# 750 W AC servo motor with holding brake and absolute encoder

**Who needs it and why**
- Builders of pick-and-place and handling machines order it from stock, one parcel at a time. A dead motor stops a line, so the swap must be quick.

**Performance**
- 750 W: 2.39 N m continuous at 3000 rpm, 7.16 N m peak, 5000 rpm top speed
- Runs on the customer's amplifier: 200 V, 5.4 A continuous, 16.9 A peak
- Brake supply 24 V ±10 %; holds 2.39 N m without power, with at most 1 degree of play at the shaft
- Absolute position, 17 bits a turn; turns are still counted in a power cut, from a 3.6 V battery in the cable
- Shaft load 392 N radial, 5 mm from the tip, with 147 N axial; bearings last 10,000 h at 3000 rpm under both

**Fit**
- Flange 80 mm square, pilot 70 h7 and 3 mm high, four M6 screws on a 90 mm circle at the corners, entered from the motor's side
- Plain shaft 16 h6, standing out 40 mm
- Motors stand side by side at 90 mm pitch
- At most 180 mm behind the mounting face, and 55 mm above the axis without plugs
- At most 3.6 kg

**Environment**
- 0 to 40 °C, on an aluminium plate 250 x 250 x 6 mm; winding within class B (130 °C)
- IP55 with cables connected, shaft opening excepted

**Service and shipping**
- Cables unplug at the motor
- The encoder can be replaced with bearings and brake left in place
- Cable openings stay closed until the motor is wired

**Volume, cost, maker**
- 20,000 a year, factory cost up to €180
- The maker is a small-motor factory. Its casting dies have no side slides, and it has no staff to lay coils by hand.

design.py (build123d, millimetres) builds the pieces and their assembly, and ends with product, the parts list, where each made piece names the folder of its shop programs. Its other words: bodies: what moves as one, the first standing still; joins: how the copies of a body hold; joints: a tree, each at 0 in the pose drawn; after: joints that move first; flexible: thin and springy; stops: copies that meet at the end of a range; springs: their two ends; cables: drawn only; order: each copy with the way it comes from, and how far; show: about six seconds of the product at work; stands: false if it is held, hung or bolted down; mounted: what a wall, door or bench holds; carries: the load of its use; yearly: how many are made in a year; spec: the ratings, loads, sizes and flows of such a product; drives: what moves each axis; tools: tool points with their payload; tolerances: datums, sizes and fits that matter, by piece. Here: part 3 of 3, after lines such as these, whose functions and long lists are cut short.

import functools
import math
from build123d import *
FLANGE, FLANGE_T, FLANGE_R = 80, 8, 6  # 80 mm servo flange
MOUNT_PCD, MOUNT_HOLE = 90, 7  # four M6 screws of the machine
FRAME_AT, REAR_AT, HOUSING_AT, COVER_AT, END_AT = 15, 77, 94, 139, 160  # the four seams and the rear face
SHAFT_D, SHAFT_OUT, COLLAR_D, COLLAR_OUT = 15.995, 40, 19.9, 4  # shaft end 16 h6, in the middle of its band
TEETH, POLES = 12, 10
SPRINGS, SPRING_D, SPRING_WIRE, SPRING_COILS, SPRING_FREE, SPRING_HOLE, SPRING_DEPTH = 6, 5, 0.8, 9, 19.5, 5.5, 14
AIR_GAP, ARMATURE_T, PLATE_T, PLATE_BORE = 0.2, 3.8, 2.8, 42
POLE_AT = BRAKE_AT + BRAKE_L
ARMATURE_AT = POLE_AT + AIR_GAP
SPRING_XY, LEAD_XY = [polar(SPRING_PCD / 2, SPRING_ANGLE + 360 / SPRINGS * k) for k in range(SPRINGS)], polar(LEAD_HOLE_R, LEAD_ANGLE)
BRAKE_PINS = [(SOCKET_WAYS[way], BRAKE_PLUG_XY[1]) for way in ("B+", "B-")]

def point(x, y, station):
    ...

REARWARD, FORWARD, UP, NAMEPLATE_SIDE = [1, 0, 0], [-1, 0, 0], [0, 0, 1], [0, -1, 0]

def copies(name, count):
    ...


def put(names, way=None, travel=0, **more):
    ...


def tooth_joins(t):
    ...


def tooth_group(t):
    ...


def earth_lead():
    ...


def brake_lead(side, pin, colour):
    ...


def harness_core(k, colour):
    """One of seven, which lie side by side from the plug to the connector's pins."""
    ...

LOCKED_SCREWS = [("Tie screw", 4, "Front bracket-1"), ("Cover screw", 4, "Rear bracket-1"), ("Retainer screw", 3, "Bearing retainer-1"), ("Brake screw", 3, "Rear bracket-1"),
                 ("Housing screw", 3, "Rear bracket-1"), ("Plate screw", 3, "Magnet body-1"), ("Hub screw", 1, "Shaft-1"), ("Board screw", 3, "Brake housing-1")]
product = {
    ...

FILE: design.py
    "joins": [
        *[join for t in range(TEETH) for join in tooth_joins(t)],
        ["Potting-1", "Frame-1", "glue"], ["Board potting-1", "Frame-1", "glue"],  # the frame is shrunk onto the ring of teeth, and that fit carries the torque
        ["Power contacts-1", "Connection board-1", "solder"], ["Power socket-1", "Board potting-1", "glue"], ["Connection board-1", "Board potting-1", "glue"],
        *[[part, "Shaft-1", "press"] for part in ("Rotor yoke-1", "Front inner ring-1", "Rear inner ring-1", "Brake hub-1")], ["Bearing sleeve-1", "Brake housing-1", "press"],
        *[[magnet, other, "glue"] for magnet in copies("Rotor magnet", POLES) for other in ("Rotor yoke-1", "Magnet wrap-1")],
        ["Bearing circlip-1", "Shaft-1", "snap"],
        ["Dowel-1", "Front bracket-1", "press"], ["Dowel-2", "Rear bracket-1", "press"], ["Dowel-3", "Rear bracket-1", "press"], ["Stator dowel-1", "Frame-1", "press"],
        ["Nameplate-1", "Frame-1", "glue"], ["Nameplate film-1", "Nameplate-1", "glue"],
        ["Socket label-1", "Rear bracket-1", "glue"],  # it only shuts the socket for shipping, and is peeled off for the plug
        ["Brake coil-1", "Brake bobbin-1", "linked"], ["Brake bobbin-1", "Magnet body-1", "glue"], ["Lead sleeve-1", "Magnet body-1", "glue"], *[[lining, "Brake disc-1", "glue"] for lining in copies("Brake lining", 2)],
        ["Code disc-1", "Encoder hub-1", "glue"], ["Count magnet-1", "Encoder hub-1", "glue"], ["Grating-1", "Photodiode array-1", "glue"],
        *[[part, "Encoder board-1", "solder"] for part in ("Photodiode array-1", "Emitter receptacle-1", "Harness header-1")],
        *[[part, "Emitter board-1", "solder"] for part in ("Emitter header-1", "Emitter LED-1")],
        ["Harness plug-1", "Harness header-1", "press"], ["Brake plug-1", "Power socket-1", "press"],  # friction locks that the fingers undo
        *[[name, piece, "glue"] for kind, count, piece in LOCKED_SCREWS for name in copies(kind, count)],  # thread locker; it also seals under the heads of the retainer's screws
    ],
    "joints": [
        {"name": "release", "type": "slide", "on": "frame", "moves": "armature", "at": point(0, 0, ARMATURE_AT), "axis": FORWARD, "range": [0, AIR_GAP]},
        {"name": "shaft", "type": "hinge", "on": "frame", "moves": "rotor", "at": point(0, 0, 0), "axis": FORWARD, "after": {"release": AIR_GAP}},
    ],
    "stops": [{"joint": "release", "at": 0, "between": ["Armature-1", "Brake lining-1"]}, {"joint": "release", "at": AIR_GAP, "between": ["Armature-1", "Magnet body-1"]}],
    "springs": [{"copy": name, "from": ["frame", point(x, y, POLE_AT - SPRING_DEPTH)], "to": ["armature", point(x, y, ARMATURE_AT)]} for name, (x, y) in zip(copies("Brake spring", SPRINGS), SPRING_XY)],
    "drives": [{"joint": "shaft", "by": ["Coil-1", "Rotor magnet-1"], "rated": 2.39, "peak": 7.16, "speed": 30000, "brake": True}],  # 5000 rpm
    "tools": [{"on": "Shaft-1", "at": point(0, 0, -SHAFT_OUT + 5), "payload_kg": 40}],
    # Rails; amplifier, fuses, brake supply, battery and stop button are in the cabinet, and a stop cuts both of the first two rails:
    #   U, V, W, PE  amplifier, 200 V, 5.4 A, 16.9 A peak: power socket, its tails in the connection board, twelve coils in star; PE by a 0.75 mm2 lead to the earth screw
    #   B+, B-       brake output with its surge absorber, 24 V, 0.4 A: power socket, brake plug, two sleeved leads, brake coil
    #   5 V, 0 V     amplifier, 0.15 A: encoder connector, harness, encoder board; through the pin header to the emitter board
    #   BAT+, BAT-   battery, 3.6 V, 40 uA at rest: encoder connector, harness, turn counter and low-battery warning
    #   PS, /PS, FG  RS-485 position data to the amplifier's encoder input, and the shield
    "cables": [
        earth_lead(), brake_lead(1, BRAKE_PINS[0], "yellow"), brake_lead(-1, BRAKE_PINS[1], "black"),
        *[harness_core(k, colour) for k, colour in enumerate(("red", "black", "orange", "white", "blue", "grey", "green"))],  # 5 V, 0 V, BAT+, BAT-, PS, /PS, FG
    ],
    "order": [
        *[tooth_group(t) for t in range(TEETH)],
        {"group": "frame", "steps": [put("Frame-1"), put("Stator dowel-1", NAMEPLATE_SIDE, 8)]},
        {"group": "connection board", "steps": [put("Connection board-1"), put(["Power socket-1", "Power contacts-1"], REARWARD, 5)]},
        {"group": "stator", "steps": [
            put("@tooth 1"), *[put(f"@tooth {t + 1}", REARWARD, 60) for t in range(1, TEETH)], put("@frame", FORWARD, 65),  # the teeth stand on a mandrel; the frame goes on at 150 C, up to its shoulder
            put("@connection board", REARWARD, 10), put(["Potting-1", "Board potting-1"], in_place="poured")]},
        {"group": "rotor", "steps": [
            put("Shaft-1"), put("Rotor yoke-1", REARWARD, 125), put(copies("Rotor magnet", POLES), REARWARD, 125), put("Magnet wrap-1", in_place="wound"),
            put("Bearing retainer-1", FORWARD, 60), put(["Front inner ring-1", "Front outer ring-1"], FORWARD, 60), put("Bearing circlip-1", FORWARD, 45)]},
        {"group": "rear bracket", "steps": [put("Rear bracket-1"), put("Dowel-2", FORWARD, 8), put("Dowel-3", REARWARD, 8)]},
        {"group": "brake housing", "steps": [put("Brake housing-1"), put("Bearing sleeve-1", REARWARD, 16), put("Wave washer-1", FORWARD, 45)]},
        {"group": "brake coil", "steps": [put("Brake bobbin-1"), put("Brake coil-1", in_place="wound")]},
        {"group": "lined disc", "steps": [put("Brake disc-1"), put("Brake lining-1", FORWARD, 5), put("Brake lining-2", REARWARD, 5)]},
        {"group": "brake", "steps": [
            put("Magnet body-1"), put("Lead sleeve-1", FORWARD, 6), put("@brake coil", REARWARD, 18), put(copies("Brake spring", SPRINGS), REARWARD, 18), put(copies("Brake spacer", 3), REARWARD, 12), put("Armature-1", REARWARD, 12),
            put("@lined disc", REARWARD, 8), put(copies("Brake shim", 3), REARWARD, 4), put("Brake plate-1", REARWARD, 8), put(copies("Plate screw", 3), REARWARD, 24)]},
        {"group": "emitter", "steps": [put("Emitter board-1"), put(["Emitter LED-1", "Emitter header-1"], REARWARD, 5)]},
        {"group": "encoder base", "steps": [put("Encoder base-1"), put("@emitter", REARWARD, 12), put(copies("Emitter screw", 2), REARWARD, 14)]},
        {"group": "code wheel", "steps": [put("Encoder hub-1"), put("Code disc-1", REARWARD, 5), put("Count magnet-1", REARWARD, 5)]},
        {"group": "encoder board", "steps": [
            put("Encoder board-1"), put(["Photodiode array-1", "Emitter receptacle-1"], FORWARD, 5), put("Grating-1", FORWARD, 5), put("Harness header-1", REARWARD, 5)]},
        {"group": "cover", "steps": [put("Encoder cover-1"), put(["Encoder connector-1", "Encoder contacts-1", "Connector gasket-1"], UP, 10), put(copies("Connector screw", 2), UP, 14)]},
        put("Front bracket-1"), put("Dowel-1", REARWARD, 8), put("O-ring-1", REARWARD, 6), put("@rotor", REARWARD, 62), put(copies("Retainer screw", 3), FORWARD, 24),
        put("@stator", REARWARD, 135), put("O-ring-2", REARWARD, 72), put("@rear bracket", REARWARD, 75), put(copies("Tie screw", 4), REARWARD, 92),
        put("Earth tag-1", REARWARD, 16), put("Lock washer-1", REARWARD, 16), put("Earth screw-1", REARWARD, 22), put("Key-1", UP, 6),
        put("Brake plug-1", REARWARD, 25), put("@brake", REARWARD, 60), put(copies("Brake screw", 3), REARWARD, 46), put("Brake hub-1", REARWARD, 32),
        put(["Rear inner ring-1", "Rear outer ring-1"], REARWARD, 20), put("O-ring-3", REARWARD, 55), put("@brake housing", REARWARD, 55), put(copies("Housing screw", 3), REARWARD, 66),
        put("@encoder base", REARWARD, 12), put("Encoder shim-1", REARWARD, 8), put("@code wheel", REARWARD, 14), put("Hub screw-1", REARWARD, 14), put("@encoder board", REARWARD, 10), put(copies("Board screw", 3), REARWARD, 24),
        put("Harness plug-1", UP, 6), put("O-ring-4", REARWARD, 18), put("@cover", REARWARD, 20), put(copies("Cover screw", 4), REARWARD, 80),
        put("Socket label-1", UP, 5), put("Nameplate-1", NAMEPLATE_SIDE, 5), put("Nameplate film-1", NAMEPLATE_SIDE, 5),
    ],
    "show": [
        {"move": {"release": AIR_GAP}, "seconds": 0.5}, {"move": {"shaft": 720}, "seconds": 2}, {"move": {"shaft": 810}, "seconds": 0.6}, {"move": {"shaft": 900}, "seconds": 0.6},
        {"move": {"shaft": 0}, "seconds": 1.8}, {"move": {"release": 0}, "seconds": 0.5},
    ],
    "carries": [{"on": ["Shaft-1"], "newtons": 392}],
    "stands": False,
    "mounted": ["Front bracket-1"],
    "spec": {  # IP55 holds with both plugs in, and not at the shaft, which has no oil seal
        "size": [SHAFT_OUT + END_AT, FLANGE, None], "grams": 3200, "volts": 200, "watts": 750, "ip": 55, "mates": [["Front bracket-1", f"PCD {MOUNT_PCD}"]],
        "loads": [{"on": "Shaft-1", "newtons": 392, "way": [0, 0, -1], "at": point(0, 0, -SHAFT_OUT + 5)}, {"on": "Shaft-1", "newtons": 147, "way": REARWARD, "at": point(0, 0, -SHAFT_OUT)}, {"joint": "shaft", "newton_metres": 7.16}],
    },
}
